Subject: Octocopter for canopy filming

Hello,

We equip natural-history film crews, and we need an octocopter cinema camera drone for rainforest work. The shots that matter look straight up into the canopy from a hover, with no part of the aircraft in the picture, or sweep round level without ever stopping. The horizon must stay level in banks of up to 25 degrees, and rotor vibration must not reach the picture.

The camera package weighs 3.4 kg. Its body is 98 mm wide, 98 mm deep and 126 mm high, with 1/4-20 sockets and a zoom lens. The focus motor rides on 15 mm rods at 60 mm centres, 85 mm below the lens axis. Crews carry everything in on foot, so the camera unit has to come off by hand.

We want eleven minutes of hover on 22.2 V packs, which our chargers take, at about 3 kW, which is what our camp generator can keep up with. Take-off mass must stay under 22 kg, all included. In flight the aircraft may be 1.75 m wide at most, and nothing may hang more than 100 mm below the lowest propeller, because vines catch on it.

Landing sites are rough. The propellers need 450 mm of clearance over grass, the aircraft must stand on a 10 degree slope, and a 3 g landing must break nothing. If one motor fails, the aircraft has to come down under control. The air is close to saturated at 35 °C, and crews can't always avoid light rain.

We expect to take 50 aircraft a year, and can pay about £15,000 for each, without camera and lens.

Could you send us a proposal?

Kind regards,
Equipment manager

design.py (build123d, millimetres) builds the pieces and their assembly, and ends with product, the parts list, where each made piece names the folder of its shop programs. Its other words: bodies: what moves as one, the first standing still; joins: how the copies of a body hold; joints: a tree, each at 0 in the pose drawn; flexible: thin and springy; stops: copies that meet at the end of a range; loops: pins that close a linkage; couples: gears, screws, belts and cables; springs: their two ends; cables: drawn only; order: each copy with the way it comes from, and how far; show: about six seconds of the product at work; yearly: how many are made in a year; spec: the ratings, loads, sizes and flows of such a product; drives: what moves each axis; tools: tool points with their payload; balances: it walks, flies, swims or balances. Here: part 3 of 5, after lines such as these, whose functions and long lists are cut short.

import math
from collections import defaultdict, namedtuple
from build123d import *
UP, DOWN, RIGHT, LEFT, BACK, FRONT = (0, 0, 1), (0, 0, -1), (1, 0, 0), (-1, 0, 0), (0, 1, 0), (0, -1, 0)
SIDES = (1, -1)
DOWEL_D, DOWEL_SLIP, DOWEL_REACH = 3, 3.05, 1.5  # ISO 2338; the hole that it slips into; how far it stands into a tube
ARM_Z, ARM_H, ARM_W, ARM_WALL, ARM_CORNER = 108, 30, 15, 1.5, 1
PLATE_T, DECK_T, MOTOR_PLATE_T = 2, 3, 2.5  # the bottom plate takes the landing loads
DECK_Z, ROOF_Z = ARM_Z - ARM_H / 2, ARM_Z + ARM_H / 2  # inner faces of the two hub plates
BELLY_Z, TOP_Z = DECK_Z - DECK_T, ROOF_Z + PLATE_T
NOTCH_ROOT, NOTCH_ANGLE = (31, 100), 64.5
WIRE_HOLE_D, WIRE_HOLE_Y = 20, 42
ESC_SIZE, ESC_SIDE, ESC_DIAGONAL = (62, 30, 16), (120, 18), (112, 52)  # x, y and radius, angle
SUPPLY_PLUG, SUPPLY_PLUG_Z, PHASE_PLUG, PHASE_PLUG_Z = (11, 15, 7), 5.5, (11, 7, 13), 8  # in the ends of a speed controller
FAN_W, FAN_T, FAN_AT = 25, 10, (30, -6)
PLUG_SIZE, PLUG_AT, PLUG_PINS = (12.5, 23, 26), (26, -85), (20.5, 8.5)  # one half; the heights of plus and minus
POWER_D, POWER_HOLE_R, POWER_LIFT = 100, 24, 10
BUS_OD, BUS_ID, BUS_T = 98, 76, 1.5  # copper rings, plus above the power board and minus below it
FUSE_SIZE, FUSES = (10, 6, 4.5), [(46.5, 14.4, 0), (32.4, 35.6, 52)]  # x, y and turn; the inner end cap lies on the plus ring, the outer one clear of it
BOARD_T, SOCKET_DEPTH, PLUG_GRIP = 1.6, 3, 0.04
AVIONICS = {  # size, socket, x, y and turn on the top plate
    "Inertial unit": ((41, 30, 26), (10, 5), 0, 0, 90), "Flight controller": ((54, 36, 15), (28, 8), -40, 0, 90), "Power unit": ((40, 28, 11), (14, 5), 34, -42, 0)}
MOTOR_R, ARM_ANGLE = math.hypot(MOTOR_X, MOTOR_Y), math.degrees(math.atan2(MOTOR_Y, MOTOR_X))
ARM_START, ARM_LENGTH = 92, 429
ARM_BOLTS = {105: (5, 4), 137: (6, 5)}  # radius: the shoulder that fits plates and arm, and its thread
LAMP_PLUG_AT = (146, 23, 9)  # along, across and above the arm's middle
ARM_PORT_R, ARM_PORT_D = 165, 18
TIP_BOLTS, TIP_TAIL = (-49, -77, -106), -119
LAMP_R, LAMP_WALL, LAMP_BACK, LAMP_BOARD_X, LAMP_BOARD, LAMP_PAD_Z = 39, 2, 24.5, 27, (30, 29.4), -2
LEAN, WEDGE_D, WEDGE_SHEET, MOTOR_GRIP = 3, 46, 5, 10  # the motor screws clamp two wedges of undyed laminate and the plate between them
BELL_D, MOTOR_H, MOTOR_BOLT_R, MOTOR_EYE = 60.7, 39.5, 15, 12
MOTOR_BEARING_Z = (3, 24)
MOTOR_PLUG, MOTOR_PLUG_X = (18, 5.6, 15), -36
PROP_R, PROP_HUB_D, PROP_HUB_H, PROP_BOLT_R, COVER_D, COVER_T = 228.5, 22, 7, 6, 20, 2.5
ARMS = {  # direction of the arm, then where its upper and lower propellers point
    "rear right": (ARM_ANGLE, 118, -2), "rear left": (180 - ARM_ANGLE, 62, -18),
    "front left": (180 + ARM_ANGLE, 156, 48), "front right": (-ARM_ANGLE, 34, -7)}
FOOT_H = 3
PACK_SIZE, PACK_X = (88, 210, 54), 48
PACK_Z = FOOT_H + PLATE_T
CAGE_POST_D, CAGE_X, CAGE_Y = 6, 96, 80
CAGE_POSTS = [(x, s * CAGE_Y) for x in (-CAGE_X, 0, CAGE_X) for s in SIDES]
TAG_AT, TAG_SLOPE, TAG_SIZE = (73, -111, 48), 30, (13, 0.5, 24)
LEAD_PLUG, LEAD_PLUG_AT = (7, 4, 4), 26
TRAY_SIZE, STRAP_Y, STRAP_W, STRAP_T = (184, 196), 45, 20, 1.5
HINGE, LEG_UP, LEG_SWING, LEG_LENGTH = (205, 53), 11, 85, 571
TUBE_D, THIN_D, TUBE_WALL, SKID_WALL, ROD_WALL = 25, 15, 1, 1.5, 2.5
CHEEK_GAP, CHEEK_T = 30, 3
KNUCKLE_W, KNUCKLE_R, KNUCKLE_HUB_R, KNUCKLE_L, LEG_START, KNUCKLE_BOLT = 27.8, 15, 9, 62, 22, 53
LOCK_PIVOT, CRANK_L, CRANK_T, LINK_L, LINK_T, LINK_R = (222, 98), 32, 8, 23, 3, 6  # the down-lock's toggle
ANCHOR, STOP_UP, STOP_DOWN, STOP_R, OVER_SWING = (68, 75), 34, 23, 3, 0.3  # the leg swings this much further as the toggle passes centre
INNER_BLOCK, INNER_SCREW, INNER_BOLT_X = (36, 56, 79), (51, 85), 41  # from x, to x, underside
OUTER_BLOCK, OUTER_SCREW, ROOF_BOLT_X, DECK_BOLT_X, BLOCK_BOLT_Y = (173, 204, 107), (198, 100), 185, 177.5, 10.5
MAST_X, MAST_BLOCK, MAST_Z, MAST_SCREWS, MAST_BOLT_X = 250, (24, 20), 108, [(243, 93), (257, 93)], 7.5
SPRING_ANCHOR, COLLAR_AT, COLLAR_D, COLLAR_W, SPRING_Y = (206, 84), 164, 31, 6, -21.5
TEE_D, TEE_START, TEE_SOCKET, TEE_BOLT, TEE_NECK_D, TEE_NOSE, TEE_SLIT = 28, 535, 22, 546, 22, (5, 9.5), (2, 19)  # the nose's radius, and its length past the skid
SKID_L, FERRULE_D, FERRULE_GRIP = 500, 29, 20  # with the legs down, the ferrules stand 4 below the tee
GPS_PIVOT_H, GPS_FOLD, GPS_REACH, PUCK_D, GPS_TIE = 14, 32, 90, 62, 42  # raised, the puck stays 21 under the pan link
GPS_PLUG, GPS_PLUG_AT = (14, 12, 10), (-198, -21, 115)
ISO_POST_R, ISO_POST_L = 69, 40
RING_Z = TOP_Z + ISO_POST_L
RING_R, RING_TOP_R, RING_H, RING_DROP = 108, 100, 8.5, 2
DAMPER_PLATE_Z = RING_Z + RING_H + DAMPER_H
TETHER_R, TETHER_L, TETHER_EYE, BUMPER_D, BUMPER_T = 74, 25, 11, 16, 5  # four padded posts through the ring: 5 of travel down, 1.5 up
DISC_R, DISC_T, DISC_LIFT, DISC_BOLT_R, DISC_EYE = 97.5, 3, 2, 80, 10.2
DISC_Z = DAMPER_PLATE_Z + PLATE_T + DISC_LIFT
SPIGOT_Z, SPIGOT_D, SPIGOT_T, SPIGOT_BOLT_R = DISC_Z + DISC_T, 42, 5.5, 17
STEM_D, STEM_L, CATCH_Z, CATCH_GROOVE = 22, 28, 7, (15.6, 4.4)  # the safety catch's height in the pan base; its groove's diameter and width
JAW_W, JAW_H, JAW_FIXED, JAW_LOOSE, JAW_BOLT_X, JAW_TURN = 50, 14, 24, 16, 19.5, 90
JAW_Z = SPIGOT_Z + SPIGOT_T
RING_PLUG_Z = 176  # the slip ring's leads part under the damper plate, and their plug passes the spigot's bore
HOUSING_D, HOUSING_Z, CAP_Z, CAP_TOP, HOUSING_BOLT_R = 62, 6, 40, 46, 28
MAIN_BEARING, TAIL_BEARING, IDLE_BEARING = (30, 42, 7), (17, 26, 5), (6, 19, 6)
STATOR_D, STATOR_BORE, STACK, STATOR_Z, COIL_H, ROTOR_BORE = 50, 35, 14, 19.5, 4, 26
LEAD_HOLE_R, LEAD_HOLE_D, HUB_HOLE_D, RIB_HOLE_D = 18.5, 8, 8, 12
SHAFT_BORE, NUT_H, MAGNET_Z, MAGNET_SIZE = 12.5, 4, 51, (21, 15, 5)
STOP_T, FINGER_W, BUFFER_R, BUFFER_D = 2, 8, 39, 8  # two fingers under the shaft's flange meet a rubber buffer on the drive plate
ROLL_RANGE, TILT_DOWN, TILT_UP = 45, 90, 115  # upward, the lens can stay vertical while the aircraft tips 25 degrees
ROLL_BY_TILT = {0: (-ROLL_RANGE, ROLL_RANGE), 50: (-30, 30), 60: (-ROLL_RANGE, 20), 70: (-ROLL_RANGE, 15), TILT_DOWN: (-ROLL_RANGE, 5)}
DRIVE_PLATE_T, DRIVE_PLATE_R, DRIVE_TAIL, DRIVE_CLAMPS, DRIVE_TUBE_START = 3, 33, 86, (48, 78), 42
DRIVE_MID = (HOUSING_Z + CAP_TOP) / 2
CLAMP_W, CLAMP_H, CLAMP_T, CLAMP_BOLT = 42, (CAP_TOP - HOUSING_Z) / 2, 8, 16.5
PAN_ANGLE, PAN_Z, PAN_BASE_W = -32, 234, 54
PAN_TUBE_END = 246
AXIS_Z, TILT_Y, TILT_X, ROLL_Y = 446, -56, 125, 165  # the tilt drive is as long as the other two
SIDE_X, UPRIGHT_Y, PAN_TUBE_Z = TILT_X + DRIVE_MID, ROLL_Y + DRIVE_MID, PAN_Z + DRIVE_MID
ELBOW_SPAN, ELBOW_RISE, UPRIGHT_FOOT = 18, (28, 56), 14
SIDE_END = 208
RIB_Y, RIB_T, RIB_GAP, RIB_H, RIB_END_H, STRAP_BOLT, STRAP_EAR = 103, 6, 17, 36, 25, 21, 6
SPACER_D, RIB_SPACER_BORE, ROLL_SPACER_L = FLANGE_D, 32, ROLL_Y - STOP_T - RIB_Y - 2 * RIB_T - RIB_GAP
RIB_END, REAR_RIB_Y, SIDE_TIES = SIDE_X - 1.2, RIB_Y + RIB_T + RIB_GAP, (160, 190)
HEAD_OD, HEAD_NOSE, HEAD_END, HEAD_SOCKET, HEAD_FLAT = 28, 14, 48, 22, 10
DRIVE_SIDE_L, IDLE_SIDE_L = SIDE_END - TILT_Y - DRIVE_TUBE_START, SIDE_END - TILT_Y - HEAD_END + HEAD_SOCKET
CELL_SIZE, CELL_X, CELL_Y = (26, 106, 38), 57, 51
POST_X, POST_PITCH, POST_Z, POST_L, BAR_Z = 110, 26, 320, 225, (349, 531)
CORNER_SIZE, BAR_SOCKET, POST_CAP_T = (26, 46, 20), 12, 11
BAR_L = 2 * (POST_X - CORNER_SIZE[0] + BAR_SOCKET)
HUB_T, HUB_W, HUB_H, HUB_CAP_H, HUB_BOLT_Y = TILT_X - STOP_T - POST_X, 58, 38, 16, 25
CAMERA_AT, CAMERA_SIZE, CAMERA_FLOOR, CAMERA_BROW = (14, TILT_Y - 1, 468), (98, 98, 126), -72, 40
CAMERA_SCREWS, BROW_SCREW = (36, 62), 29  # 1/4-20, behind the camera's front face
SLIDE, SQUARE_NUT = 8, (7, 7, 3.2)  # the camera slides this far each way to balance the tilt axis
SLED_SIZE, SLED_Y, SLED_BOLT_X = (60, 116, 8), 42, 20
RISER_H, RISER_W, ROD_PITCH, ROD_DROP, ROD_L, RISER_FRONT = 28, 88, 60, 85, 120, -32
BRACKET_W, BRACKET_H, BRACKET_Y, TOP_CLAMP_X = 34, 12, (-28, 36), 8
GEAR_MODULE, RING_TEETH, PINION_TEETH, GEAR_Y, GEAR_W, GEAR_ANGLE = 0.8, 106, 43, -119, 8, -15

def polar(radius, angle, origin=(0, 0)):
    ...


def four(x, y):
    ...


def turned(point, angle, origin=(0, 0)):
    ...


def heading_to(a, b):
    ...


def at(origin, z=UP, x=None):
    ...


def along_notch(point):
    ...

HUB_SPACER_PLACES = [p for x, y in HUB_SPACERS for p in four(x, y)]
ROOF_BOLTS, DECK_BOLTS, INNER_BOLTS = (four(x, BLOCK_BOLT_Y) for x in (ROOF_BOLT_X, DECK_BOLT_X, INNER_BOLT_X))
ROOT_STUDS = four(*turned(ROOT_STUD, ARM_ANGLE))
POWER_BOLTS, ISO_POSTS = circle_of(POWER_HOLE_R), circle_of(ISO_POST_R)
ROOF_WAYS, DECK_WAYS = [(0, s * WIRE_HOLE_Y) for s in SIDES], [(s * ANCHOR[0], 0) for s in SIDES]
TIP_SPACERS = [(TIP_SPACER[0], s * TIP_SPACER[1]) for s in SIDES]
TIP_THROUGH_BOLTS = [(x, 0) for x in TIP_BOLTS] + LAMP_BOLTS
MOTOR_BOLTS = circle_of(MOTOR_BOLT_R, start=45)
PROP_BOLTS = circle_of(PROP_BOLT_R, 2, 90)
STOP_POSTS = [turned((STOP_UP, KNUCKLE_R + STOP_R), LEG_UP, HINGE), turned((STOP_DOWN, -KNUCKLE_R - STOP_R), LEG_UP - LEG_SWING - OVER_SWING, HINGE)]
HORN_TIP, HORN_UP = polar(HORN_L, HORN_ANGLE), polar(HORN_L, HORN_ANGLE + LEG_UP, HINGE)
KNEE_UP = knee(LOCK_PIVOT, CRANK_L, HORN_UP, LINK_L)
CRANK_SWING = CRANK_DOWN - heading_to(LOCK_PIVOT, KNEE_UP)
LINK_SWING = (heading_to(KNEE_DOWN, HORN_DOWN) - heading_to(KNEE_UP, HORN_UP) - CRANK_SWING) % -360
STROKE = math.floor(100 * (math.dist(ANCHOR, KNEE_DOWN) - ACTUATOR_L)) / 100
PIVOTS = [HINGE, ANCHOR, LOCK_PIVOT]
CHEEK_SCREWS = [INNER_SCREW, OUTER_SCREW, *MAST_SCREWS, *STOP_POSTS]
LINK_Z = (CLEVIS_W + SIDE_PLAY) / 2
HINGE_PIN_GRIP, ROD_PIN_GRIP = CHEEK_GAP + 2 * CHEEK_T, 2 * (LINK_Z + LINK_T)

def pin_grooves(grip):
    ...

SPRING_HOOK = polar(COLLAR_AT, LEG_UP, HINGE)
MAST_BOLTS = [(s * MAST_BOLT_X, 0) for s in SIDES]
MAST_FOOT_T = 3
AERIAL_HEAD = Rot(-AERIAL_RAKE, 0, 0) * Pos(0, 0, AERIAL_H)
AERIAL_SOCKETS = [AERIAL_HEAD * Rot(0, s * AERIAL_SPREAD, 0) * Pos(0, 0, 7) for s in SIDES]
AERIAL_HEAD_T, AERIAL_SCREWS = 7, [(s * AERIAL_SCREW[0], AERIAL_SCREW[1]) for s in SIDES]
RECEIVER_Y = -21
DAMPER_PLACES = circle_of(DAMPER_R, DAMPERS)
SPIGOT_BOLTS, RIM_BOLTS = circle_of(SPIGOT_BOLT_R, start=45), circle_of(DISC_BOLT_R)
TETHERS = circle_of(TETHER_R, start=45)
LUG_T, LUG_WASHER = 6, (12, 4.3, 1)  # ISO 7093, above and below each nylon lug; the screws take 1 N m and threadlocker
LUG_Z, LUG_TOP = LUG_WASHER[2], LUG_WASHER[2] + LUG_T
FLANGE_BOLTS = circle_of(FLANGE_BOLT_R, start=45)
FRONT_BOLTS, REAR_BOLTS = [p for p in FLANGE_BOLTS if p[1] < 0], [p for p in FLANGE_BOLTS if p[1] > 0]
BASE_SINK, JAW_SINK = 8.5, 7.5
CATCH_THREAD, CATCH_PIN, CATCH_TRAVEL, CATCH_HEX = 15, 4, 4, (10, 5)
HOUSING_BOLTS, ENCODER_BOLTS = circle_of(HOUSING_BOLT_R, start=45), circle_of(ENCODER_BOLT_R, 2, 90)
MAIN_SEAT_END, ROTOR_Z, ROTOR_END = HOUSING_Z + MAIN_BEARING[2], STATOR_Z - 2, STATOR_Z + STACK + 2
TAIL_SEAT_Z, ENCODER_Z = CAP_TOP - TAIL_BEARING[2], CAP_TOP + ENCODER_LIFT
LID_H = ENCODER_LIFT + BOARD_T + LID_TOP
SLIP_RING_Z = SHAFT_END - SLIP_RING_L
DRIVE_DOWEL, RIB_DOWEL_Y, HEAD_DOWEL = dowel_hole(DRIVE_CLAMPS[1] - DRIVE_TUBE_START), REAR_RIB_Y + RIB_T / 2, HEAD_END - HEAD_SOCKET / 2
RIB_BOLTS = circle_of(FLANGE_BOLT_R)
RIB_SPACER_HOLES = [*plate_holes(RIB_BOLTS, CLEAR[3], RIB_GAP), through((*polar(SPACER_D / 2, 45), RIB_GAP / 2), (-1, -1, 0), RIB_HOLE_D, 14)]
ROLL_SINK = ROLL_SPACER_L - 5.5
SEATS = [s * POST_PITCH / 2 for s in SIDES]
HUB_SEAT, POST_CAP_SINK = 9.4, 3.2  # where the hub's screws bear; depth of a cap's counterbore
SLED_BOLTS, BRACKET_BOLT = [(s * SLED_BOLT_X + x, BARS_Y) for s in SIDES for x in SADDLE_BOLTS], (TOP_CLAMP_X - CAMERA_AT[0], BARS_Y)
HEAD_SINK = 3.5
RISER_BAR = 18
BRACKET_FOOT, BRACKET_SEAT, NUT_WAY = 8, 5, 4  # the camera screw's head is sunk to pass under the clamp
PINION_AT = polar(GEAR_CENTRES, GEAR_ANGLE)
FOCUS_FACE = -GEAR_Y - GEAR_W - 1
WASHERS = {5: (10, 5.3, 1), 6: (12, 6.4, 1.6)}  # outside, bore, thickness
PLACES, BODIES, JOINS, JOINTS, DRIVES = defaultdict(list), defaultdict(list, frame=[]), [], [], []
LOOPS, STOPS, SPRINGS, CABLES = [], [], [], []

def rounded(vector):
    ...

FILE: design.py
class Bench:
    """A sub-assembly with its own coordinates. It notes each copy's place, its body and the way it comes in."""

    def __init__(self, name, frame=Location(), body="frame"):
        self.name, self.frame, self.body, self.steps = name, frame, body, []

    def point(self, p):
        return rounded((self.frame * Pos(*p)).position)

    def way(self, v):
        return rounded((self.frame * Pos(*v)).position - self.frame.position)

    def note(self, piece, place, body=None):
        PLACES[piece].append(self.frame * place)
        name = f"{piece}-{len(PLACES[piece])}"
        BODIES[body or self.body].append(name)
        return name

    def step(self, names, way=None, travel=60, **more):
        self.steps.append({"put": names, **({"from": self.way(way), "travel": travel} if way and self.steps else {}), **more})
        return names

    def put(self, piece, place, way=UP, travel=60, body=None, **more):
        return self.step([self.note(piece, place, body)], way, travel, **more)[0]

    def put_all(self, piece, places, way=None, travel=60, body=None):
        """Copies that come in side by side; without a way, each along its own z, as a screw does."""
        batches = defaultdict(list)
        for place in places:
            batches[way or tuple(rounded(Plane(place).z_dir))].append(self.note(piece, place, body))
        return [name for direction, names in batches.items() for name in self.step(names, direction, travel)]

    def mount(self, other, way=UP, travel=150, **more):
        self.steps.append({"group": other.name, "steps": other.steps})
        self.step(["@" + other.name], way, travel, **more)

    def joint(self, name, on, origin, axis, kind="hinge", **more):
        JOINTS.append({"name": name, "type": kind, "on": on, "moves": name, "at": self.point(origin), "axis": self.way(axis), **more})

    def cable(self, d, finish, *points):
        """Runs through corners that are rounded as far as their legs allow. A body's name among the points holds for those after it;
        a fourth number is the radius of that corner."""
        body, corners, radii = self.body, [], []
        for p in points:
            if isinstance(p, str):
                body = p
            else:
                corners.append((body, Vector(p[:3])))
                radii.append(p[3] if len(p) > 3 else 14 * d)
        legs = [b - a for (_, a), (_, b) in zip(corners, corners[1:])]
        bends = [0, *(math.tan(math.radians(a.get_angle(b)) / 2) for a, b in zip(legs, legs[1:])), 0]
        fits = [leg.length / max(a + b, 1e-6) for leg, a, b in zip(legs, bends, bends[1:])]
        cuts = [0, *(bend * min(room) for bend, *room in zip(bends[1:], fits, fits[1:], radii[1:])), 0]
        route = []
        for k, leg in enumerate(legs):
            way, straight = leg.normalized(), leg.length - cuts[k] - cuts[k + 1]
            ends = [(corners[k][0], corners[k][1] + way * cuts[k]), (corners[k + 1][0], corners[k + 1][1] - way * cuts[k + 1])]
            ends = ends if straight > 1 else ends[1:] if k == len(legs) - 1 else ends[:1]
            route += [[on, self.point(tuple(p)), self.way(tuple(way))] for on, p in ends]
        CABLES.append({"d": d, "finish": finish, "through": route})


def level(points, z, way=UP):
    return [at((x, y, z), way, RIGHT) for x, y in points]


def join(kind, first, *others):
    JOINS.extend([first, other, kind] for other in others)


def build_retract(side, frame):
    """Drawn with x outward, y up and z across."""
    base = frame * at((0, 0, 0), FRONT, RIGHT)
    leg, case, rod, crank, link = (f"{side} {name}" for name in ("leg", "actuator", "rod", "crank", "link"))
    inner, outer = CHEEK_GAP / 2, CHEEK_GAP / 2 + CHEEK_T
    unit = Bench(f"{side} retract", base)
    unit.put("Retract plate", Pos(0, 0, -outer))
    for block, screws in (("Inner block", [INNER_SCREW]), ("Outer block", [OUTER_SCREW]), ("Mast block", MAST_SCREWS)):
        unit.put(block, Pos(0, 0, -inner))
        unit.put_all("Button screw M3x8", level(screws, -outer, DOWN))
    stops = [unit.put(piece, Pos(*post, -inner)) for piece, post in zip(("Steel spacer M3x30", "Spacer M3x30"), STOP_POSTS)]
    unit.put_all("Button screw M3x8", level(STOP_POSTS, -outer, DOWN))

    limb = Bench(leg + " assembly", base * Pos(*HINGE) * Rot(0, 0, LEG_UP), leg)

    def along(distance):
        return at((distance, 0, 0), RIGHT, DOWN)

    knuckle = limb.put("Knuckle", Location())
    for s in SIDES:
        join("press", knuckle, limb.put("Hinge bush", at((0, 0, s * (KNUCKLE_W / 2 + 1)), (0, 0, -s)), (0, 0, s), 20))
    tube = limb.put("Leg tube", along(LEG_START), RIGHT, 60)
    limb.put("Cap screw M3x35", at((KNUCKLE_BOLT, KNUCKLE_R, 0), BACK), BACK)
    limb.put("Lock nut M3", at((KNUCKLE_BOLT, -KNUCKLE_R, 0), FRONT), FRONT)
    collar = limb.put("Spring collar", at((COLLAR_AT - COLLAR_W / 2, 0, 0), RIGHT, UP), RIGHT, LEG_LENGTH)
    tee = limb.put("Skid tee", along(TEE_START), RIGHT)
    limb.put("Cap screw M3x35", at((TEE_BOLT, 0, TEE_D / 2)))
    limb.put("Lock nut M3", at((TEE_BOLT, 0, -TEE_D / 2), DOWN), DOWN)
    skid = limb.put("Skid", Pos(LEG_LENGTH, 0, -SKID_L / 2), UP, SKID_L)
    limb.put("Cap screw M3x30", at((LEG_LENGTH, TEE_NECK_D / 2, 0), BACK), BACK)
    limb.put("Lock nut M3", at((LEG_LENGTH, -TEE_NECK_D / 2, 0), FRONT), FRONT)
    join("press", skid, *limb.put_all("Skid ferrule", [at((LEG_LENGTH, 0, s * SKID_L / 2), (0, 0, s)) for s in SIDES]))
    join("glue", tube, knuckle, collar, tee)
    join("glue", skid, tee)

    def between(a, b, z=0):
        return Pos(*a, z) * Rot(0, 0, heading_to(a, b))

    def clips(bench, places, grip, turn, body=None):
        bench.put_all("E clip 5", [Pos(x, y, z + 0.025) * Rot(0, 0, turn) for x, y in places for z in pin_grooves(grip)], (*polar(-1, turn), 0), 20, body)

    limb.frame, push = base, between(ANCHOR, KNEE_UP)
    limb.put("Rod pin", Pos(*HORN_UP), UP, 40, link)
    limb.put("Lock link", between(KNEE_UP, HORN_UP, LINK_Z), UP, 20, link)
    limb.put("Lock link", between(KNEE_UP, HORN_UP, -LINK_Z - LINK_T), DOWN, 20, link)
    clips(limb, [HORN_UP], ROD_PIN_GRIP, -90, link)
    actuator = limb.step([limb.note("Actuator body", push, case), limb.note("Actuator rod", push, rod)], LEFT, 60)
    lock = limb.put("Lock crank", between(LOCK_PIVOT, KNEE_UP), BACK, 40, crank)
    limb.put("Rod pin", Pos(*KNEE_UP), UP, 40, link)
    clips(limb, [KNEE_UP], ROD_PIN_GRIP, -90, link)
    unit.put("Spacer 6x10", Pos(*ANCHOR, -inner))
    unit.mount(limb, UP, SKID_L)
    unit.put("Spacer 6x10", Pos(*ANCHOR, inner - 10))
    cheek = Bench(f"{side} spring plate", base)
    eye, hook = Vector(*SPRING_ANCHOR, -SPRING_Y), Vector(*SPRING_HOOK, -SPRING_Y)
    cheek.put("Retract plate", Pos(0, 0, inner))
    cheek.put("Button screw M3x12", at((*SPRING_ANCHOR, inner), DOWN), DOWN)
    cheek.put("Nut M3", Pos(*SPRING_ANCHOR, outer))
    spring = cheek.put("Leg spring", at(eye, hook - eye, Vector(UP).cross(hook - eye)))
    cheek.put("Lock nut M3", Pos(*SPRING_ANCHOR, 1 - SPRING_Y))
    unit.mount(cheek)
    unit.put_all("Button screw M3x8", level(CHEEK_SCREWS, outer))
    unit.put_all("Hinge pin", level(PIVOTS, 0))
    clips(unit, PIVOTS, HINGE_PIN_GRIP, 90)
    unit.put("Cap screw M3x10", Pos(*SPRING_HOOK, 1 - SPRING_Y), body=leg)

    unit.joint(leg, "frame", (*HINGE, 0), DOWN, range=[0, LEG_SWING + OVER_SWING], lifted=True)
    unit.joint(case, "frame", (*ANCHOR, 0), UP, range=[-7, 1])
    unit.joint(rod, case, (*KNEE_UP, 0), tuple(Plane(push).x_dir), "slide", range=[0, STROKE], lifted=True)
    unit.joint(crank, "frame", (*LOCK_PIVOT, 0), UP, range=[0, round(CRANK_SWING, 2)], lifted=True)
    unit.joint(link, crank, (*KNEE_UP, 0), UP, range=[round(LINK_SWING, 2), 0], lifted=True)
    LOOPS.extend({"between": [link, other], "at": unit.point((*pin, 0)), "axis": unit.way(UP)} for other, pin in ((rod, KNEE_UP), (leg, HORN_UP)))
    STOPS.append({"joint": leg, "at": 0, "between": [knuckle, stops[0]]})
    STOPS.append({"joint": crank, "at": round(CRANK_SWING, 2), "between": [lock, stops[0]]})
    SPRINGS.append({"copy": spring, "from": ["frame", unit.point(eye)], "to": [leg, unit.point(hook)]})
    DRIVES.append({"joint": rod, "by": actuator, "rated": 300, "peak": 400, "speed": 6, "brake": True})  # the brake is the self-locking screw
    return unit


def build_rotor(name, seat, hand, heading):
    """A motor on its plate. The seat lies in the middle of the plate, with z away from the arm."""
    lean, face = Rot(0, hand * LEAN, 0), MOTOR_PLATE_T / 2
    pod = Bench(name + " pod", seat)
    pod.put("Motor plate", Pos(0, 0, -face))
    turn = Rot(0, 0, 0 if hand < 0 else 180)
    mount, heads = (lean * Pos(0, 0, s * MOTOR_GRIP / 2) for s in SIDES)
    pod.put("Motor wedge", mount * turn * Rot(0, 180, 0))
    axis = Plane(seat * mount)
    spar = Vector(*polar(1, heading), 0)
    spar -= Vector(0, 0, spar.dot(axis.z_dir) / axis.z_dir.Z)
    spinning = seat.inverse() * at(axis.origin, axis.z_dir, spar)
    base, bell = pod.note("Motor base", mount), pod.note("Motor bell", spinning, name)
    pod.step([base, pod.note("Motor stator", mount), *(pod.note("Motor bearing", mount * Pos(0, 0, z)) for z in MOTOR_BEARING_Z),
              bell, pod.note("Motor magnets", spinning, name)], UP)
    pod.put("Motor wedge", heads * turn, DOWN)
    pod.put_all("Button screw M4x16", [heads * place for place in level(MOTOR_BOLTS, 0, DOWN)])
    JOINTS.append({"name": name, "type": "hinge", "on": "frame", "moves": name, "at": rounded(axis.origin), "axis": rounded(-axis.z_dir)})
    DRIVES.append({"joint": name, "by": [base, bell], "rated": 0.7, "peak": 1.1, "speed": 42000})
    return pod, (name, seat * spinning * Pos(0, 0, MOTOR_H), hand)


def build_arm(name, angle, upper, lower):
    """The phase and lamp leads are drawn through the empty tube, before the crush sleeves go in. They end in plugs at the root."""
    arm = Bench(name + " arm", Pos(0, 0, ARM_Z) * Rot(0, 0, angle))
    tip, half = Pos(MOTOR_R, 0, 0), ARM_H / 2
    tube = arm.put("Arm", Pos(ARM_START, 0, 0))
    join("glue", tube, arm.put("Arm insert", Pos(ARM_START, 0, 0) * Rot(90, 0, 0), LEFT, 70))
    low, low_prop = build_rotor(f"{name} lower rotor", arm.frame * tip * at((0, 0, -half - MOTOR_PLATE_T / 2), DOWN, RIGHT), 1, lower)
    high, high_prop = build_rotor(f"{name} upper rotor", arm.frame * tip * Pos(0, 0, half + MOTOR_PLATE_T / 2), -1, upper)
    join("glue", tube, *arm.put_all("Port bush", [at((ARM_PORT_R, s * ARM_W / 2, 0), (0, s, 0)) for s in SIDES]))
    plug_y = (ARM_W - MOTOR_PLUG[1]) / 2 - ARM_WALL
    join("glue", tube, *arm.put_all("Motor plug", [tip * Pos(MOTOR_PLUG_X, s * plug_y, 0) for s in SIDES], RIGHT))
    arm.mount(low, DOWN)
    arm.put_all("Crush sleeve", [tip * Pos(x, 0, -half) for x in TIP_BOLTS])
    arm.put_all("Spacer M3x30", [tip * place for place in level(TIP_SPACERS, -half)])
    arm.put("Lamp lens", tip * Pos(0, 0, -half))
    arm.put("Lamp board", tip * at((LAMP_BOARD_X, 0, 0), RIGHT, BACK))
    arm.mount(high, UP)
    outer = half + MOTOR_PLATE_T
    arm.put_all("Button screw M3x8", [tip * place for place in level(TIP_SPACERS, outer) + level(TIP_SPACERS, -outer, DOWN)])
    arm.put_all("Cap screw M3x40", [tip * place for place in level(TIP_THROUGH_BOLTS, outer)])
    arm.put_all("Lock nut M3", [tip * place for place in level(TIP_THROUGH_BOLTS, -outer, DOWN)])
    return arm, [high_prop, low_prop]


def fit_halves(bench, halves, keyed=None):
    """Clamp halves onto the plate that lies behind them, each on its dowel. The keyed half's dowel stands into the tube."""
    names = []
    for half in halves:
        pinned, length = Bench(f"clamp half {len(PLACES['Tube clamp']) + 1}", bench.frame * half, bench.body), 12 if half is keyed else 10
        names.append(pinned.put("Tube clamp", Location()))
        join("press", names[-1], pinned.put(f"Dowel 3x{length}", at((0, CLAMP_H + DRIVE_PLATE_T, CLAMP_T / 2), FRONT), BACK))
        bench.mount(pinned, tuple(-Plane(half).y_dir), 40)
    return names


def screw_halves(bench, halves, plates):
    """A short screw holds each half to the plates on its back."""
    bench.put_all(f"Cap screw M3x{4 + 4 * plates}", [half * at((-CLAMP_BOLT, CLAMP_H + plates * DRIVE_PLATE_T, CLAMP_T / 2), BACK) for half in halves])


def close_clamps(bench, halves):
    """A long screw draws each half against the other."""
    bench.put_all("Cap screw M3x30", [half * at((CLAMP_BOLT, CLAMP_H, CLAMP_T / 2), BACK) for half in halves])


def build_drive(name, frame, case, rotor):
    """One gimbal joint with its plates and tube. Its housing is on the body case, its shaft on the body rotor."""
    drive = Bench(name + " drive", frame, case)
    housing = drive.put("Drive housing", Location())
    races = [drive.note("Main bearing outer", Pos(0, 0, HOUSING_Z)), drive.note("Main bearing inner", Pos(0, 0, HOUSING_Z), rotor)]
    drive.step(races, DOWN)
    stator = drive.step([drive.note(piece, Pos(0, 0, STATOR_Z)) for piece in ("Torque motor stack", "Torque motor windings")], UP)
    shaft = drive.put("Drive shaft", Location(), DOWN, 70, rotor)
    magnets = drive.put("Torque motor rotor", Pos(0, 0, ROTOR_Z), body=rotor)
    cap = drive.put("Drive cap", Location())
    tail = drive.step([drive.note("Tail bearing outer", Pos(0, 0, TAIL_SEAT_Z)), drive.note("Tail bearing inner", Pos(0, 0, TAIL_SEAT_Z), rotor)], UP)
    drive.put("Ring nut", Pos(0, 0, CAP_TOP), body=rotor)
    join("glue", housing, races[0], stator[0])
    join("glue", cap, tail[0], drive.put("Lead bush", Pos(LEAD_HOLE_R, 0, CAP_Z - 1.5)))
    join("glue", shaft, races[1], tail[1], magnets, drive.put("Encoder magnet", Pos(0, 0, MAGNET_Z), body=rotor))
    if name == "pan":
        ring = drive.step([drive.note("Slip ring body", Pos(0, 0, SLIP_RING_Z), rotor), drive.note("Slip ring rotor", Pos(0, 0, SLIP_RING_Z))], UP)
        join("glue", shaft, ring[0])
    near, far = HOUSING_Z - DRIVE_PLATE_T, CAP_TOP + DRIVE_PLATE_T
    backs, fronts = ([at((x - s * CLAMP_T / 2, 0, DRIVE_MID), (s, 0, 0), (0, s * side, 0)) for x, s in zip(DRIVE_CLAMPS, SIDES)] for side in SIDES)
    back, front, extra = Bench(name + " back plate", frame, case), Bench(name + " front plate", frame, case), None
    back.put("Drive plate", Pos(0, 0, CAP_TOP))
    halves = fit_halves(back, backs, backs[1])
    if name == "roll":
        extra = back.put("Equipment plate", Pos(0, 0, far))
    screw_halves(back, backs, 2 if name == "roll" else 1)
    drive.mount(back)
    drive.put_all("Button screw M3x16", level(HOUSING_BOLTS, far))
    drive.put_all("Spacer 2.5x9", level(ENCODER_BOLTS, CAP_TOP))
    drive.put("Encoder board", at((0, 0, ENCODER_Z + BOARD_T), DOWN, RIGHT))
    drive.put("Drive lid", Pos(0, 0, CAP_TOP))
    drive.put_all("Cap screw M2.5x18", level(ENCODER_BOLTS, CAP_TOP + LID_H))
    tube = drive.put({"pan": "Pan tube", "roll": "Upright", "tilt": "Drive side tube"}[name], at((DRIVE_TUBE_START, 0, DRIVE_MID), RIGHT, UP), DOWN)
    front.put("Drive plate", at((0, 0, HOUSING_Z), DOWN, RIGHT))
    halves += fit_halves(front, fronts)
    if name == "pan":
        extra = front.put("Battery carrier", Pos(0, 0, near - DRIVE_PLATE_T), DOWN)
    else:
        buffer = front.put("Stop buffer", Pos(BUFFER_R, 0, -STOP_T), DOWN)
        front.put("Button screw M3x12", at((BUFFER_R, 0, -STOP_T), DOWN), DOWN)
        front.put("Lock nut M3", Pos(BUFFER_R, 0, HOUSING_Z))
    screw_halves(front, fronts, 2 if name == "pan" else 1)
    drive.mount(front, DOWN)
    drive.put_all("Button screw M3x10", level(HOUSING_BOLTS, near, DOWN))
    close_clamps(drive, fronts + backs)
    join("clamp", tube, *halves)
    if name != "pan":
        fingers = drive.put(f"{name.title()} stop", Pos(0, 0, -STOP_T), DOWN, body=rotor)
        ends = (-ROLL_RANGE, ROLL_RANGE) if name == "roll" else (-TILT_UP, TILT_DOWN)
        STOPS.extend({"joint": name, "at": end, "between": [fingers, buffer]} for end in ends)
    DRIVES.append({"joint": name, "by": [stator[0], magnets], "rated": 0.42, "peak": 1.2, "speed": 100 if name == "roll" else 150})
    return drive, tube, extra


def on_posts(x, z, height, back):
    """A half clamp on the pair of posts at x, centred at z, with its back toward +x or -x."""
    return at((x, TILT_Y, z - height / 2), UP, (0, -back, 0))


def on_bars(x, z, back):
    """A half clamp on the pair of bars at z, with its back up or down."""
    return at((x - CORNER_SIZE[2] / 2, TILT_Y, z), RIGHT, (0, back, 0))


BAR_CLAMPS = [[CAMERA_AT[0] + s * SLED_BOLT_X for s in SIDES], [TOP_CLAMP_X]]  # on the bottom bars, and on the top bars


def build_camera(gimbal):
    rig = Bench("camera", gimbal * Pos(*CAMERA_AT), "tilt")
    forward = at((0, 0, 0), FRONT, RIGHT)
    mesh = Rot(0, 0, GEAR_ANGLE)
    body = rig.put("Camera body", Location())
    barrel, _, ring = rig.step([rig.note("Lens barrel", forward), rig.note("Lens glass", forward), rig.note("Focus ring", forward * mesh, "focus ring")], FRONT)
    join("clamp", body, barrel)  # a bayonet, drawn tight by the mount's locking ring
    floor = CAMERA_FLOOR - RISER_H
    rig.put("Rod riser", at((0, 0, CAMERA_FLOOR), DOWN, LEFT), DOWN)
    sled, bracket, in_gimbal = Bench("camera plate", rig.frame, "tilt"), Bench("top bracket", rig.frame, "tilt"), Pos(*CAMERA_AT).inverse()
    sled.put("Camera plate", Pos(0, 0, floor - SLED_SIZE[2]))
    saddles = [sled.put_all("Bar saddle", [in_gimbal * on_bars(x, BAR_Z[0], 1) for x in BAR_CLAMPS[0]], DOWN)]
    sled.put_all("Cap screw M3x12", level(SLED_BOLTS, floor - HEAD_SINK))
    rig.mount(sled, DOWN)
    rig.put_all("Camera screw long", level([(0, y) for y in CAMERA_SCREWS], floor - SLED_SIZE[2], DOWN))
    rods = rig.put_all("Accessory rod", [at((s * ROD_PITCH / 2, RISER_FRONT + RISER_BAR, -ROD_DROP), FRONT) for s in SIDES])
    rig.put_all("Set screw M4x5", [at((s * (ROD_PITCH / 2 + THIN_D / 2 + 5), RISER_FRONT + RISER_BAR / 2, -ROD_DROP), (s, 0, 0)) for s in SIDES])
    focus = rig.step([rig.note("Focus motor", forward), rig.note("Focus gear", forward * Pos(*PINION_AT, FOCUS_FACE + 1) * mesh, "focus gear")], FRONT, 100)
    join("clamp", focus[0], rods[0])
    bracket.put("Top bracket", Pos(0, 0, CAMERA_BROW))
    bracket.put("Square nut M4", Pos(*BRACKET_BOLT, CAMERA_BROW + NUT_WAY - SQUARE_NUT[2]), DOWN)
    rig.mount(bracket)
    rig.put("Camera screw short", Pos(0, BROW_SCREW, CAMERA_BROW + BRACKET_SEAT))
    saddles.append(rig.put_all("Post cap", [in_gimbal * on_bars(x, BAR_Z[1], -1) for x in BAR_CLAMPS[1]], UP))
    join("glue", body, rig.put("Tilt sensor", at((-CAMERA_SIZE[0] / 2, 66, 34), LEFT, BACK), LEFT))
    rig.joint("focus gear", "tilt", (PINION_AT[0], GEAR_Y, PINION_AT[1]), FRONT, range=[-110, 110])
    rig.joint("focus ring", "tilt", (0, GEAR_Y, 0), FRONT)
    DRIVES.append({"joint": "focus gear", "by": focus, "rated": 0.5, "peak": 1.0, "speed": 360})
    return rig, saddles, {"follows": "focus ring", "drive": "focus gear", "ratio": -PINION_TEETH / RING_TEETH, "between": [ring, focus[1]]}


def build_bars(name, gimbal, z):
    bars = Bench(name, gimbal, "tilt")
    blocks = [bars.put("Corner block", on_posts(-POST_X, z, CORNER_SIZE[2], 1))]
    tubes = bars.put_all("Cage bar", [at((-BAR_L / 2, TILT_Y + y, z), RIGHT) for y in SEATS])
    blocks.append(bars.put("Corner block", on_posts(POST_X, z, CORNER_SIZE[2], -1), RIGHT))
    for block in blocks:
        join("glue", block, *tubes)
    return bars, blocks, tubes


DRIVE_PLACES = {"pan": at((0, 0, PAN_Z), UP, BACK), "roll": at((0, ROLL_Y, AXIS_Z), BACK, DOWN), "tilt": at((-TILT_X, TILT_Y, AXIS_Z), LEFT, BACK)}
SHELF_Y = ROLL_Y + CAP_TOP + 2 * DRIVE_PLATE_T

def build_gimbal(frame):
    gimbal = Bench("gimbal", frame, "pan")
    pan, pan_tube, carrier = build_drive("pan", frame * DRIVE_PLACES["pan"], "pan", "frame")
    roll, upright, equipment = build_drive("roll", frame * DRIVE_PLACES["roll"], "pan", "roll")
    tilt, side_tube, _ = build_drive("tilt", frame * DRIVE_PLACES["tilt"], "roll", "tilt")
    gimbal.mount(pan)
    base_z, turn = JAW_Z + JAW_H, Rot(0, 0, JAW_TURN)
    gimbal.put("Pan base", turn * Pos(0, 0, base_z), DOWN, body="frame")
    gimbal.put_all("Cap screw M3x20", [turn * place for place in level(FRONT_BOLTS, base_z + BASE_SINK, DOWN)], body="frame")
    collar = Bench("quick release", frame * turn)  # the cap screw sets the grip; the lever opens the jaws 0.6, and they slide off the plain stem
    jaws = [collar.put("Fixed jaw", Pos(0, 0, JAW_Z)), collar.put("Loose jaw", Pos(0, 0, JAW_Z) * Rot(0, 0, 180), FRONT)]
    collar.put("Cam lever", at((-JAW_BOLT_X, -JAW_LOOSE, JAW_Z + JAW_H / 2), FRONT, RIGHT), FRONT)
    collar.put("Cap screw M4x25", at((JAW_BOLT_X, -JAW_LOOSE, JAW_Z + JAW_H / 2), FRONT), FRONT)
    gimbal.mount(collar, DOWN)
    gimbal.put_all("Cap screw M3x35", [turn * place for place in level(REAR_BOLTS, JAW_Z + JAW_SINK, DOWN)], body="frame")

    elbow = Pos(0, UPRIGHT_Y, PAN_TUBE_Z)
    lying = {s: [elbow * at((0, t * (ELBOW_SPAN - CLAMP_T / 2), 0), (0, t, 0), (0, 0, s * t)) for t in SIDES] for s in SIDES}
    standing = {s: [elbow * at((0, 0, z - t * CLAMP_T / 2), (0, 0, t), (0, -s * t, 0)) for z, t in zip(ELBOW_RISE, SIDES)] for s in SIDES}
    for s in (-1, 1):
        cheek, halves = Bench(f"elbow side {s}", frame, "pan"), lying[s] + standing[s]
        elbow_plate = cheek.put("Elbow plate", elbow * at((s * CLAMP_H, 0, 0), (s, 0, 0), (0, s, 0)))
        for tube, pair in ((pan_tube, lying[s]), (upright, standing[s])):
            join("clamp", tube, *fit_halves(cheek, pair, pair[0] if s < 0 else None))
        screw_halves(cheek, halves, 1)
        gimbal.mount(cheek, (s, 0, 0))
        if s < 0:
            gimbal.mount(roll, RIGHT)
    close_clamps(gimbal, [half for s in SIDES for half in lying[s] + standing[s]])

    def on_roll(y, turn=0):
        return at((0, y, AXIS_Z), BACK, RIGHT) * Rot(0, 0, turn)

    gimbal.body = "roll"
    neck = on_roll(ROLL_Y - STOP_T - ROLL_SPACER_L)
    gimbal.put("Roll spacer", neck, FRONT)
    gimbal.put_all("Cap screw M3x12", [neck * place for place in level(FLANGE_BOLTS, ROLL_SINK, DOWN)])
    rib_ys = (REAR_RIB_Y, RIB_Y)
    ribs = [gimbal.put("Roll rib", on_roll(rib_ys[0]), FRONT)]
    join("press", ribs[0], *gimbal.put_all("Dowel 3x10", [at((s * (SIDE_X - TUBE_D / 2 + DOWEL_REACH - 10), RIB_DOWEL_Y, AXIS_Z), (s, 0, 0)) for s in SIDES]))
    join("glue", ribs[0], gimbal.put("Roll bush", on_roll(REAR_RIB_Y), FRONT))
    spacer, mouth = on_roll(RIB_Y + RIB_T, 180), RIB_SPACER_HOLES[-1]
    bush = spacer * at(mouth.at, mouth.along)
    join("glue", gimbal.put("Rib spacer", spacer, FRONT), gimbal.put("Rib bush", bush, -Plane(bush).z_dir))
    ribs.append(gimbal.put("Roll rib", on_roll(rib_ys[1]), FRONT))
    gimbal.put_all("Cap screw M3x35", [on_roll(RIB_Y) * place for place in level(RIB_BOLTS, 0, DOWN)])

    tilt.put("Tilt hub", tilt.frame.inverse() * frame * on_posts(-POST_X, AXIS_Z, HUB_H, -1), DOWN, body="tilt")
    tilt.put_all("Button screw M3x10", level(FLANGE_BOLTS, HUB_SEAT - HUB_T - STOP_T, DOWN), body="tilt")
    idle = Bench("idle side", frame, "roll")
    head = idle.put("Bearing head", at((SIDE_X, TILT_Y, AXIS_Z), BACK, RIGHT))
    idle_tube = idle.put("Idle side tube", at((SIDE_X, SIDE_END - IDLE_SIDE_L, AXIS_Z), BACK, RIGHT), BACK)
    join("press", head, idle.put("Dowel 3x28", at((SIDE_X - HEAD_OD / 2, TILT_Y + HEAD_DOWEL, AXIS_Z), RIGHT), LEFT))
    seat = at((SIDE_X - HEAD_FLAT, TILT_Y, AXIS_Z), RIGHT)
    races = idle.step([idle.note("Idle bearing outer", seat), idle.note("Idle bearing inner", seat, "tilt")], LEFT)
    join("glue", head, idle_tube)
    join("glue", head, races[0])
    idle.put("Cap screw M6x35", seat * Pos(0, 0, IDLE_BEARING[2]), RIGHT, body="tilt")
    idle.put("Idle sleeve", at((POST_X + HUB_T, TILT_Y, AXIS_Z), RIGHT), LEFT, body="tilt")
    idle.put("Idle hub", on_posts(POST_X, AXIS_Z, HUB_CAP_H, 1), LEFT, body="tilt")
    for s, side, tube in ((-1, tilt, side_tube), (1, idle, idle_tube)):
        gimbal.mount(side, (s, 0, 0))
        straps = gimbal.put_all("Tube strap", [at((s * SIDE_X, y, AXIS_Z), BACK, (0, 0, s)) for y in rib_ys], (s, 0, 0))
        gimbal.put_all("Cap screw M3x12", [at((s * (SIDE_X + STRAP_EAR), y + RIB_T / 2, AXIS_Z + z * STRAP_BOLT), (s, 0, 0)) for y in rib_ys for z in SIDES])
        join("clamp", tube, *ribs, *straps)

    gimbal.body = "tilt"
    posts = {}
    for s, hub in ((-1, "Tilt hub-1"), (1, "Idle hub-1")):
        inward = (-s, 0, 0)
        posts[s] = gimbal.put_all("Cage post", [Pos(s * POST_X, TILT_Y + y, POST_Z) for y in SEATS], inward)
        cap = gimbal.put("Hub cap", on_posts(s * POST_X, AXIS_Z, HUB_CAP_H, -s), inward)
        gimbal.put_all("Cap screw M3x20", [at((s * (POST_X - POST_CAP_T), TILT_Y + y * HUB_BOLT_Y, AXIS_Z), inward) for y in SIDES])
        for post in posts[s]:
            join("clamp", post, hub, cap)
        if s < 0:
            join("glue", cap, gimbal.put("Hub bush", at((POST_CAP_T - POST_X, TILT_Y, AXIS_Z), LEFT), RIGHT))
    camera, saddles, focus = build_camera(frame)
    for name, z, way, xs, seats in zip(("bottom bars", "top bars"), BAR_Z, (-1, 1), BAR_CLAMPS, saddles):
        bars, blocks, tubes = build_bars(name, frame, z)
        gimbal.mount(bars, None, path=[gimbal.way((0, 0, 42 * way)), gimbal.way((0, -200, 0))])
        for s, block in zip((-1, 1), blocks):
            cap = gimbal.put("Post cap", on_posts(s * POST_X, z, CORNER_SIZE[2], s), (s, 0, 0))
            gimbal.put("Cap screw M4x16", at((s * (POST_X + POST_CAP_T - POST_CAP_SINK), TILT_Y, z), (s, 0, 0)), (s, 0, 0))
            for post in posts[s]:
                join("clamp", post, block, cap)
        if way < 0:
            gimbal.mount(camera, UP, 250)
        caps = gimbal.put_all("Post cap", [on_bars(x, z, way) for x in xs], (0, 0, way), 20)
        gimbal.put_all("Cap screw M4x16" if way < 0 else "Cap screw M4x30", [at((x, TILT_Y, z + way * (POST_CAP_T - POST_CAP_SINK)), (0, 0, way)) for x in xs], travel=25 if way < 0 else 40)
        for tube in tubes:
            join("clamp", tube, *seats, *caps)
    join("glue", posts[-1][1], gimbal.put("Post aerial", at((-POST_X, TILT_Y + SEATS[1], POST_Z + POST_L), UP, LEFT)))
    for s in SIDES:
        join("glue", posts[s][0], gimbal.put("Post plug", Pos(s * POST_X, TILT_Y + SEATS[0], POST_Z + POST_L)))
    ends = [at((s * POST_X, TILT_Y + y, POST_Z), DOWN) for s in SIDES for y in SEATS] + [Pos(POST_X, TILT_Y + SEATS[1], POST_Z + POST_L)]
    for post, end in zip([*posts[1], *posts[-1], posts[1][1]], ends):
        join("glue", post, gimbal.put("Post end cap", end, tuple(Plane(end).z_dir), 10))
    join("glue", side_tube, gimbal.put("Tube end cap", at((-SIDE_X, SIDE_END, AXIS_Z), BACK), BACK, 20, "roll"))
    join("glue", pan_tube, gimbal.put("Tube end cap", at((0, PAN_TUBE_END, PAN_TUBE_Z), BACK), BACK, 20, "pan"))
    for y in SIDE_TIES:
        join("tie", gimbal.put("Tube tie", at((SIDE_X, y, AXIS_Z), FRONT, LEFT), None, body="roll", in_place="wound"), idle_tube)
    join("glue", idle_tube, gimbal.put("Side aerial", at((SIDE_X, SIDE_END, AXIS_Z), BACK, RIGHT), BACK, body="roll"))

    gimbal.body = "pan"
    for s in SIDES:
        pack = gimbal.put("Gimbal pack", Pos(s * CELL_X, CELL_Y, PAN_Z + DRIVE_PLATE_T), FRONT, 120)
        join("tie", gimbal.put("Gimbal strap", Pos(s * CELL_X, sum(DRIVE_CLAMPS) / 2, PAN_Z), None, in_place="wound"), pack, carrier)
    join("glue", equipment, gimbal.put("Gimbal controller", at((-15, SHELF_Y, 341), BACK, RIGHT), BACK))
    video = gimbal.step([gimbal.note("Video transmitter", at((36, SHELF_Y, 378), BACK, DOWN)), gimbal.note("Cloverleaf aerial", at((32, SHELF_Y + 10, 340), RIGHT, UP)),
                         gimbal.note("Whip aerial", Pos(28, SHELF_Y + 17, 404))], BACK)
    join("glue", equipment, video[0])
    join("glue", elbow_plate, gimbal.put("Gimbal receiver", elbow * at((CLAMP_H + DRIVE_PLATE_T, 0, sum(ELBOW_RISE) / 2), RIGHT, FRONT), RIGHT))
    gimbal.joint("pan", "frame", (0, 0, PAN_Z), UP)
    gimbal.joint("roll", "pan", (0, ROLL_Y, AXIS_Z), BACK, range=list(ROLL_BY_TILT[0]))
    gimbal.joint("tilt", "roll", (-TILT_X, TILT_Y, AXIS_Z), RIGHT, range=[-TILT_UP, TILT_DOWN])
    return gimbal, jaws, focus


FOLDED_MAST = Pos(-MAST_X, 0, MAST_Z + GPS_PIVOT_H) * Rot(GPS_FOLD - 90, 0, 0)


def build_aircraft():
    hub = Bench("aircraft")
    deck = hub.put("Bottom plate", Pos(0, 0, BELLY_Z))
    join("glue", deck, *hub.put_all("Plate bush", level(DECK_WAYS, DECK_Z)))
    for side, s, turn in (("right", 1, 0), ("left", -1, 180)):
        hub.mount(build_retract(side, Rot(0, 0, turn)), (s, 0, 0), 200)
    hub.put_all("Button screw M3x8", level(DECK_BOLTS, BELLY_Z, DOWN) + level(INNER_BOLTS, DECK_Z))
    hub.put_all("Battery post", level(CAGE_POSTS, PACK_Z), DOWN)
    hub.put_all("Button screw M3x8", level(CAGE_POSTS, DECK_Z))
    hub.put_all("Button screw M3x8", level(ROOT_STUDS, BELLY_Z, DOWN))
    hub.put_all("Lock nut M3", level(ROOT_STUDS, DECK_Z))
    hub.put_all("Spacer M3x10", level(POWER_BOLTS, DECK_Z))
    hub.put_all("Button screw M3x8", level(POWER_BOLTS, BELLY_Z, DOWN))
    power = Bench("power board", Pos(0, 0, DECK_Z + POWER_LIFT))  # the heavy leads are soldered to its rings on the bench; every lead ends in a plug
    join("solder", power.put("Power board", Location()), power.put("Bus ring", Pos(0, 0, BOARD_T)), power.put("Bus ring", Pos(0, 0, -BUS_T), DOWN))
    fuses = [Pos(sx * x, sy * y, BOARD_T + BUS_T) * Rot(0, 0, sx * sy * turn) for x, y, turn in FUSES for sx, sy in four(1, 1)]
    join("solder", "Bus ring-1", *power.put_all("Controller fuse", fuses))
    hub.mount(power)
    hub.put_all("Button screw M3x6", level(POWER_BOLTS, DECK_Z + POWER_LIFT + BOARD_T))
    controllers = [Pos(x, y, DECK_Z) * Rot(0, 0, 0 if x > 0 else 180) for x, y in four(*ESC_SIDE)]
    controllers += [Pos(x, y, DECK_Z) * Rot(0, 0, math.degrees(math.atan2(y, x))) for x, y in four(*polar(*ESC_DIAGONAL))]
    cases = hub.put_all("Speed controller", controllers)
    join("glue", deck, *cases)

    def plug_in(piece, end, size, z):
        for case, place in zip(cases, controllers):
            plug = hub.put(piece, place * Pos(end * (ESC_SIZE[0] / 2 + size[0] / 2 - SOCKET_DEPTH), 0, z), tuple(end * Plane(place).x_dir), 2 * SOCKET_DEPTH)
            join("press", case, plug)

    plug_in("Supply plug", -1, SUPPLY_PLUG, SUPPLY_PLUG_Z)
    fans = [at((x, y, DECK_Z + FAN_W / 2), (u, v, 0), UP) for (x, y), (u, v) in zip(four(*along_notch(FAN_AT)), four(*polar(1, NOTCH_ANGLE + 90)))]
    join("glue", deck, *hub.put_all("Fan", fans, UP))
    for s in SIDES:
        place = Pos(s * PLUG_AT[0], PLUG_AT[1], DECK_Z)
        join("glue", deck, hub.step([hub.note("Battery socket", place), hub.note("Battery plug", place * Rot(0, 0, 180))], UP)[0])
    hub.put_all("Spacer M3x30", level(HUB_SPACER_PLACES, DECK_Z))
    hub.put_all("Button screw M3x8", level(HUB_SPACER_PLACES, BELLY_Z, DOWN))

    propellers = []
    for name, (angle, upper, lower) in ARMS.items():
        arm, props = build_arm(name, angle, upper, lower)
        hub.mount(arm)
        propellers += props
    for radius, (_, m) in ARM_BOLTS.items():
        hub.put_all(f"Shoulder screw M{m}", level(four(*polar(radius, ARM_ANGLE)), BELLY_Z, DOWN))
    plug_in("Phase plug", 1, PHASE_PLUG, PHASE_PLUG_Z)
    hub.put_all("Lead plug", [at((x, y, ARM_Z + LAMP_PLUG_AT[2]), UP, (u, v, 0)) for (x, y), (u, v) in zip(four(*turned(LAMP_PLUG_AT, ARM_ANGLE)), four(*polar(1, ARM_ANGLE)))])

    roof = Bench("roof")
    top = roof.put("Top plate", Pos(0, 0, ROOF_Z))
    join("glue", top, *roof.put_all("Plate bush", level(ROOF_WAYS, TOP_Z)))
    roof.put_all("Spacer M4x40", level(ISO_POSTS, TOP_Z))
    roof.put_all("Button screw M4x12", level(ISO_POSTS, ROOF_Z, DOWN))
    hub.mount(roof)
    hub.put_all("Button screw M3x8", level(HUB_SPACER_PLACES + ROOF_BOLTS, TOP_Z))
    for radius, (d, m) in ARM_BOLTS.items():
        places = four(*polar(radius, ARM_ANGLE))
        hub.put_all(f"Washer M{d}", level(places, TOP_Z))
        hub.put_all(f"Wing nut M{m}", level(places, TOP_Z + WASHERS[d][2]))
    for piece, (_, _, x, y, turn) in AVIONICS.items():
        join("glue", top, hub.put(piece, Pos(x, y, TOP_Z) * Rot(0, 0, turn)))

    foot = Pos(-MAST_X, 0, MAST_Z)
    mast = hub.step([hub.note("GPS foot", foot), hub.note("GPS mast", FOLDED_MAST, "GPS mast")], UP)
    join("glue", mast[1], hub.put("GPS puck", FOLDED_MAST * Pos(0, 0, GPS_REACH), (0, *polar(1, GPS_FOLD)), body="GPS mast"))
    hub.joint("GPS mast", "frame", (-MAST_X, 0, MAST_Z + GPS_PIVOT_H), RIGHT, range=[0, 90 - GPS_FOLD], holds_by=mast)
    join("tie", hub.put("Mast tie", FOLDED_MAST * Pos(0, 0, GPS_TIE) * Rot(0, 0, -90), None, body="GPS mast", in_place="wound"), mast[1])
    join("glue", "Retract plate-3", hub.put("GPS plug", Pos(*GPS_PLUG_AT)))
    holder = hub.put("Aerial mast", Pos(MAST_X, 0, MAST_Z))
    hub.put_all("Button screw M3x8", [Pos(s * MAST_X, 0, 0) * place for s in SIDES for place in level(MAST_BOLTS, MAST_Z + MAST_FOOT_T)])
    join("glue", holder, *hub.put_all("Flat aerial", [Pos(MAST_X, 0, MAST_Z) * socket for socket in AERIAL_SOCKETS]))
    for piece, s in (("Button screw M3x10", 1), ("Nut M3", -1)):
        hub.put_all(piece, [Pos(MAST_X, 0, MAST_Z) * AERIAL_HEAD * at((x, -s * AERIAL_HEAD_T / 2, z), (0, -s, 0)) for x, z in AERIAL_SCREWS], travel=20)
    join("glue", holder, hub.put("Radio receiver", at((MAST_X + 2, RECEIVER_Y, MAST_Z + 1), FRONT, UP), FRONT))

    # Each damper's lips are pulled through from an open side: into the bare damper plate first, and into the ring last
    isolator = Bench("isolator")
    plate = isolator.put("Damper plate", Pos(0, 0, DAMPER_PLATE_Z))
    dampers = isolator.put_all("Damper", level(DAMPER_PLACES, RING_Z + RING_H), DOWN)
    tether_z = DAMPER_PLATE_Z - TETHER_L
    tethers = isolator.put_all("Spacer M3x25", level(TETHERS, tether_z), DOWN)
    isolator.put_all("Button screw M3x8", level(TETHERS, DAMPER_PLATE_Z + PLATE_T))
    bumpers = isolator.put_all("Tether bumper", level(TETHERS, DAMPER_PLATE_Z - BUMPER_T), DOWN)
    isolator.put_all("Spacer 3x2", level(SPIGOT_BOLTS + RIM_BOLTS, DISC_Z - DISC_LIFT))
    isolator.put("Isolator disc", Pos(0, 0, DISC_Z))
    isolator.put_all("Button screw M3x10", level(RIM_BOLTS, SPIGOT_Z))
    isolator.put_all("Nut M3", level(RIM_BOLTS, DAMPER_PLATE_Z, DOWN))
    spigot = isolator.put("Coupling spigot", Pos(0, 0, SPIGOT_Z))
    isolator.put_all("Button screw M3x12", level(SPIGOT_BOLTS, DAMPER_PLATE_Z, DOWN))
    join("glue", spigot, isolator.put("Spigot bush", Pos(0, 0, DAMPER_PLATE_Z)))
    ring = isolator.put("Isolator ring", Pos(0, 0, RING_Z), DOWN)
    bumpers += isolator.put_all("Tether bumper", level(TETHERS, tether_z), DOWN)
    isolator.put_all("Tether washer", level(TETHERS, tether_z, DOWN))
    isolator.put_all("Button screw M3x8", level(TETHERS, tether_z - 1, DOWN))
    hub.put_all("Large washer M4", level(ISO_POSTS, RING_Z))
    hub.mount(isolator)
    for x, y in ISO_POSTS:  # in through the disc's windows
        hub.put("Large washer M4", Pos(x, y, RING_Z + LUG_TOP), Vector(-x, -y, ISO_POST_R).normalized())
    hub.put_all("Button screw M4x16", level(ISO_POSTS, RING_Z + LUG_TOP + LUG_WASHER[2]))
    for tether, bumper in zip(2 * tethers, bumpers):
        join("press", tether, bumper)
    for damper in dampers:
        join("snap", damper, ring, plate)

    cage = Bench("battery cage")
    tray = cage.put("Battery tray", Pos(0, 0, FOOT_H))
    join("glue", tray, *cage.put_all("Rubber foot", level(four(CAGE_X - 16, CAGE_Y + 6), FOOT_H), DOWN))
    packs = [cage.step([cage.note(piece, Pos(s * PACK_X, 0, PACK_Z)) for piece in ("Pack sleeve", "Flight pack")], UP)[0] for s in SIDES]
    for s in SIDES:
        join("tie", cage.put("Battery strap", Pos(0, s * STRAP_Y, FOOT_H), None, in_place="wound"), tray, *packs)
    hub.mount(cage, DOWN)
    hub.put_all("Button screw M3x8", level(CAGE_POSTS, FOOT_H, DOWN))
    hub.put("Lead tag", Pos(*TAG_AT) * Rot(0, TAG_SLOPE, 0), FRONT)
    hub.put("Lead plug", Pos(*TAG_AT) * Rot(0, TAG_SLOPE, 0) * Pos(LEAD_PLUG_AT, 0, 0), FRONT)

    frame = Rot(0, 0, PAN_ANGLE)
    gimbal, jaws, focus = build_gimbal(frame)
    hub.mount(gimbal)
    join("clamp", spigot, *jaws)
    hub.put("Lead plug", at((0, 0, RING_PLUG_Z), FRONT, UP), None, path=[[0, 0, RING_Z - 7.5 - RING_PLUG_Z], [*polar(2 * RING_R, -68), 0]])
    hub.frame = frame * Rot(0, 0, JAW_TURN) * at((PAN_BASE_W / 2, 0, JAW_Z + JAW_H + CATCH_Z), RIGHT)
    catch = hub.step([hub.note("Catch body", Location()), hub.note("Catch plunger", Location(), "safety catch")], UP)
    hub.joint("safety catch", "frame", (0, 0, 0), UP, "slide", range=[0, CATCH_TRAVEL], holds_by=catch)  # its own spring holds the pin in the spigot's groove

    for name, seat, hand in propellers:
        hub.frame = seat
        hub.put("Upper propeller" if hand < 0 else "Lower propeller", Location() if hand < 0 else Pos(0, 0, PROP_HUB_H) * Rot(180, 0, 0), travel=25, body=name)
        hub.put("Propeller cover", Pos(0, 0, PROP_HUB_H), travel=20, body=name)
        hub.put_all("Button screw M3x14", level(PROP_BOLTS, PROP_HUB_H + COVER_T), travel=20, body=name)
    return hub.steps, focus, gimbal


ORDER, FOCUS_GEARS, GIMBAL = build_aircraft()

# ---------------------------------------------------------------- wiring

RED, WHITE, BLACK, ORANGE = "#d8402f rubber", "white rubber", "#2f3032 rubber", "#e0782e rubber"
RING_WIRE_D, RING_WIRES = 1.2, (-0.7, 0.7)  # the heading signal and its return, on each side of the slip ring
PAD_Z = DECK_Z + POWER_LIFT + BOARD_T
ON_BUS = (PAD_Z + BUS_T, 1), (DECK_Z + POWER_LIFT - BUS_T, -1)  # the free face of the plus ring and of the minus ring, and its side
LEAD_Z, SIGNAL_Z, PORT_Z = ROOF_Z - 7, ROOF_Z - 3.8, TOP_Z + 7.5  # two levels under the top plate; the flight controller's sockets
LANE, WIRE_PITCH = 3.9, 3.6  # in an arm, the wires pass on both sides of the bolts
HUB = Bench("wiring")


def on_arm(radius, across, height=0, *bend):
    return (*turned((radius, across), ARM_ANGLE), ARM_Z + height, *bend)


def lay(sx, sy, d, finish, *points):
    """A cable that is drawn for the rear right quarter, mirrored into the quarter given."""
    HUB.cable(d, finish, *((sx * x, sy * y, *rest) for x, y, *rest in points))


def from_controller(k, sx):
    """The k-th signal lead, from the flight controller down through the top plate."""
    x, y = -51 + 1.8 * k, -WIRE_HOLE_Y - 7.5 + 1.5 * k
    return [(x, -24, PORT_Z), (x, y, PORT_Z, 6), (2 * sx - 2, y, PORT_Z), (2 * sx - 2, y, SIGNAL_Z)]
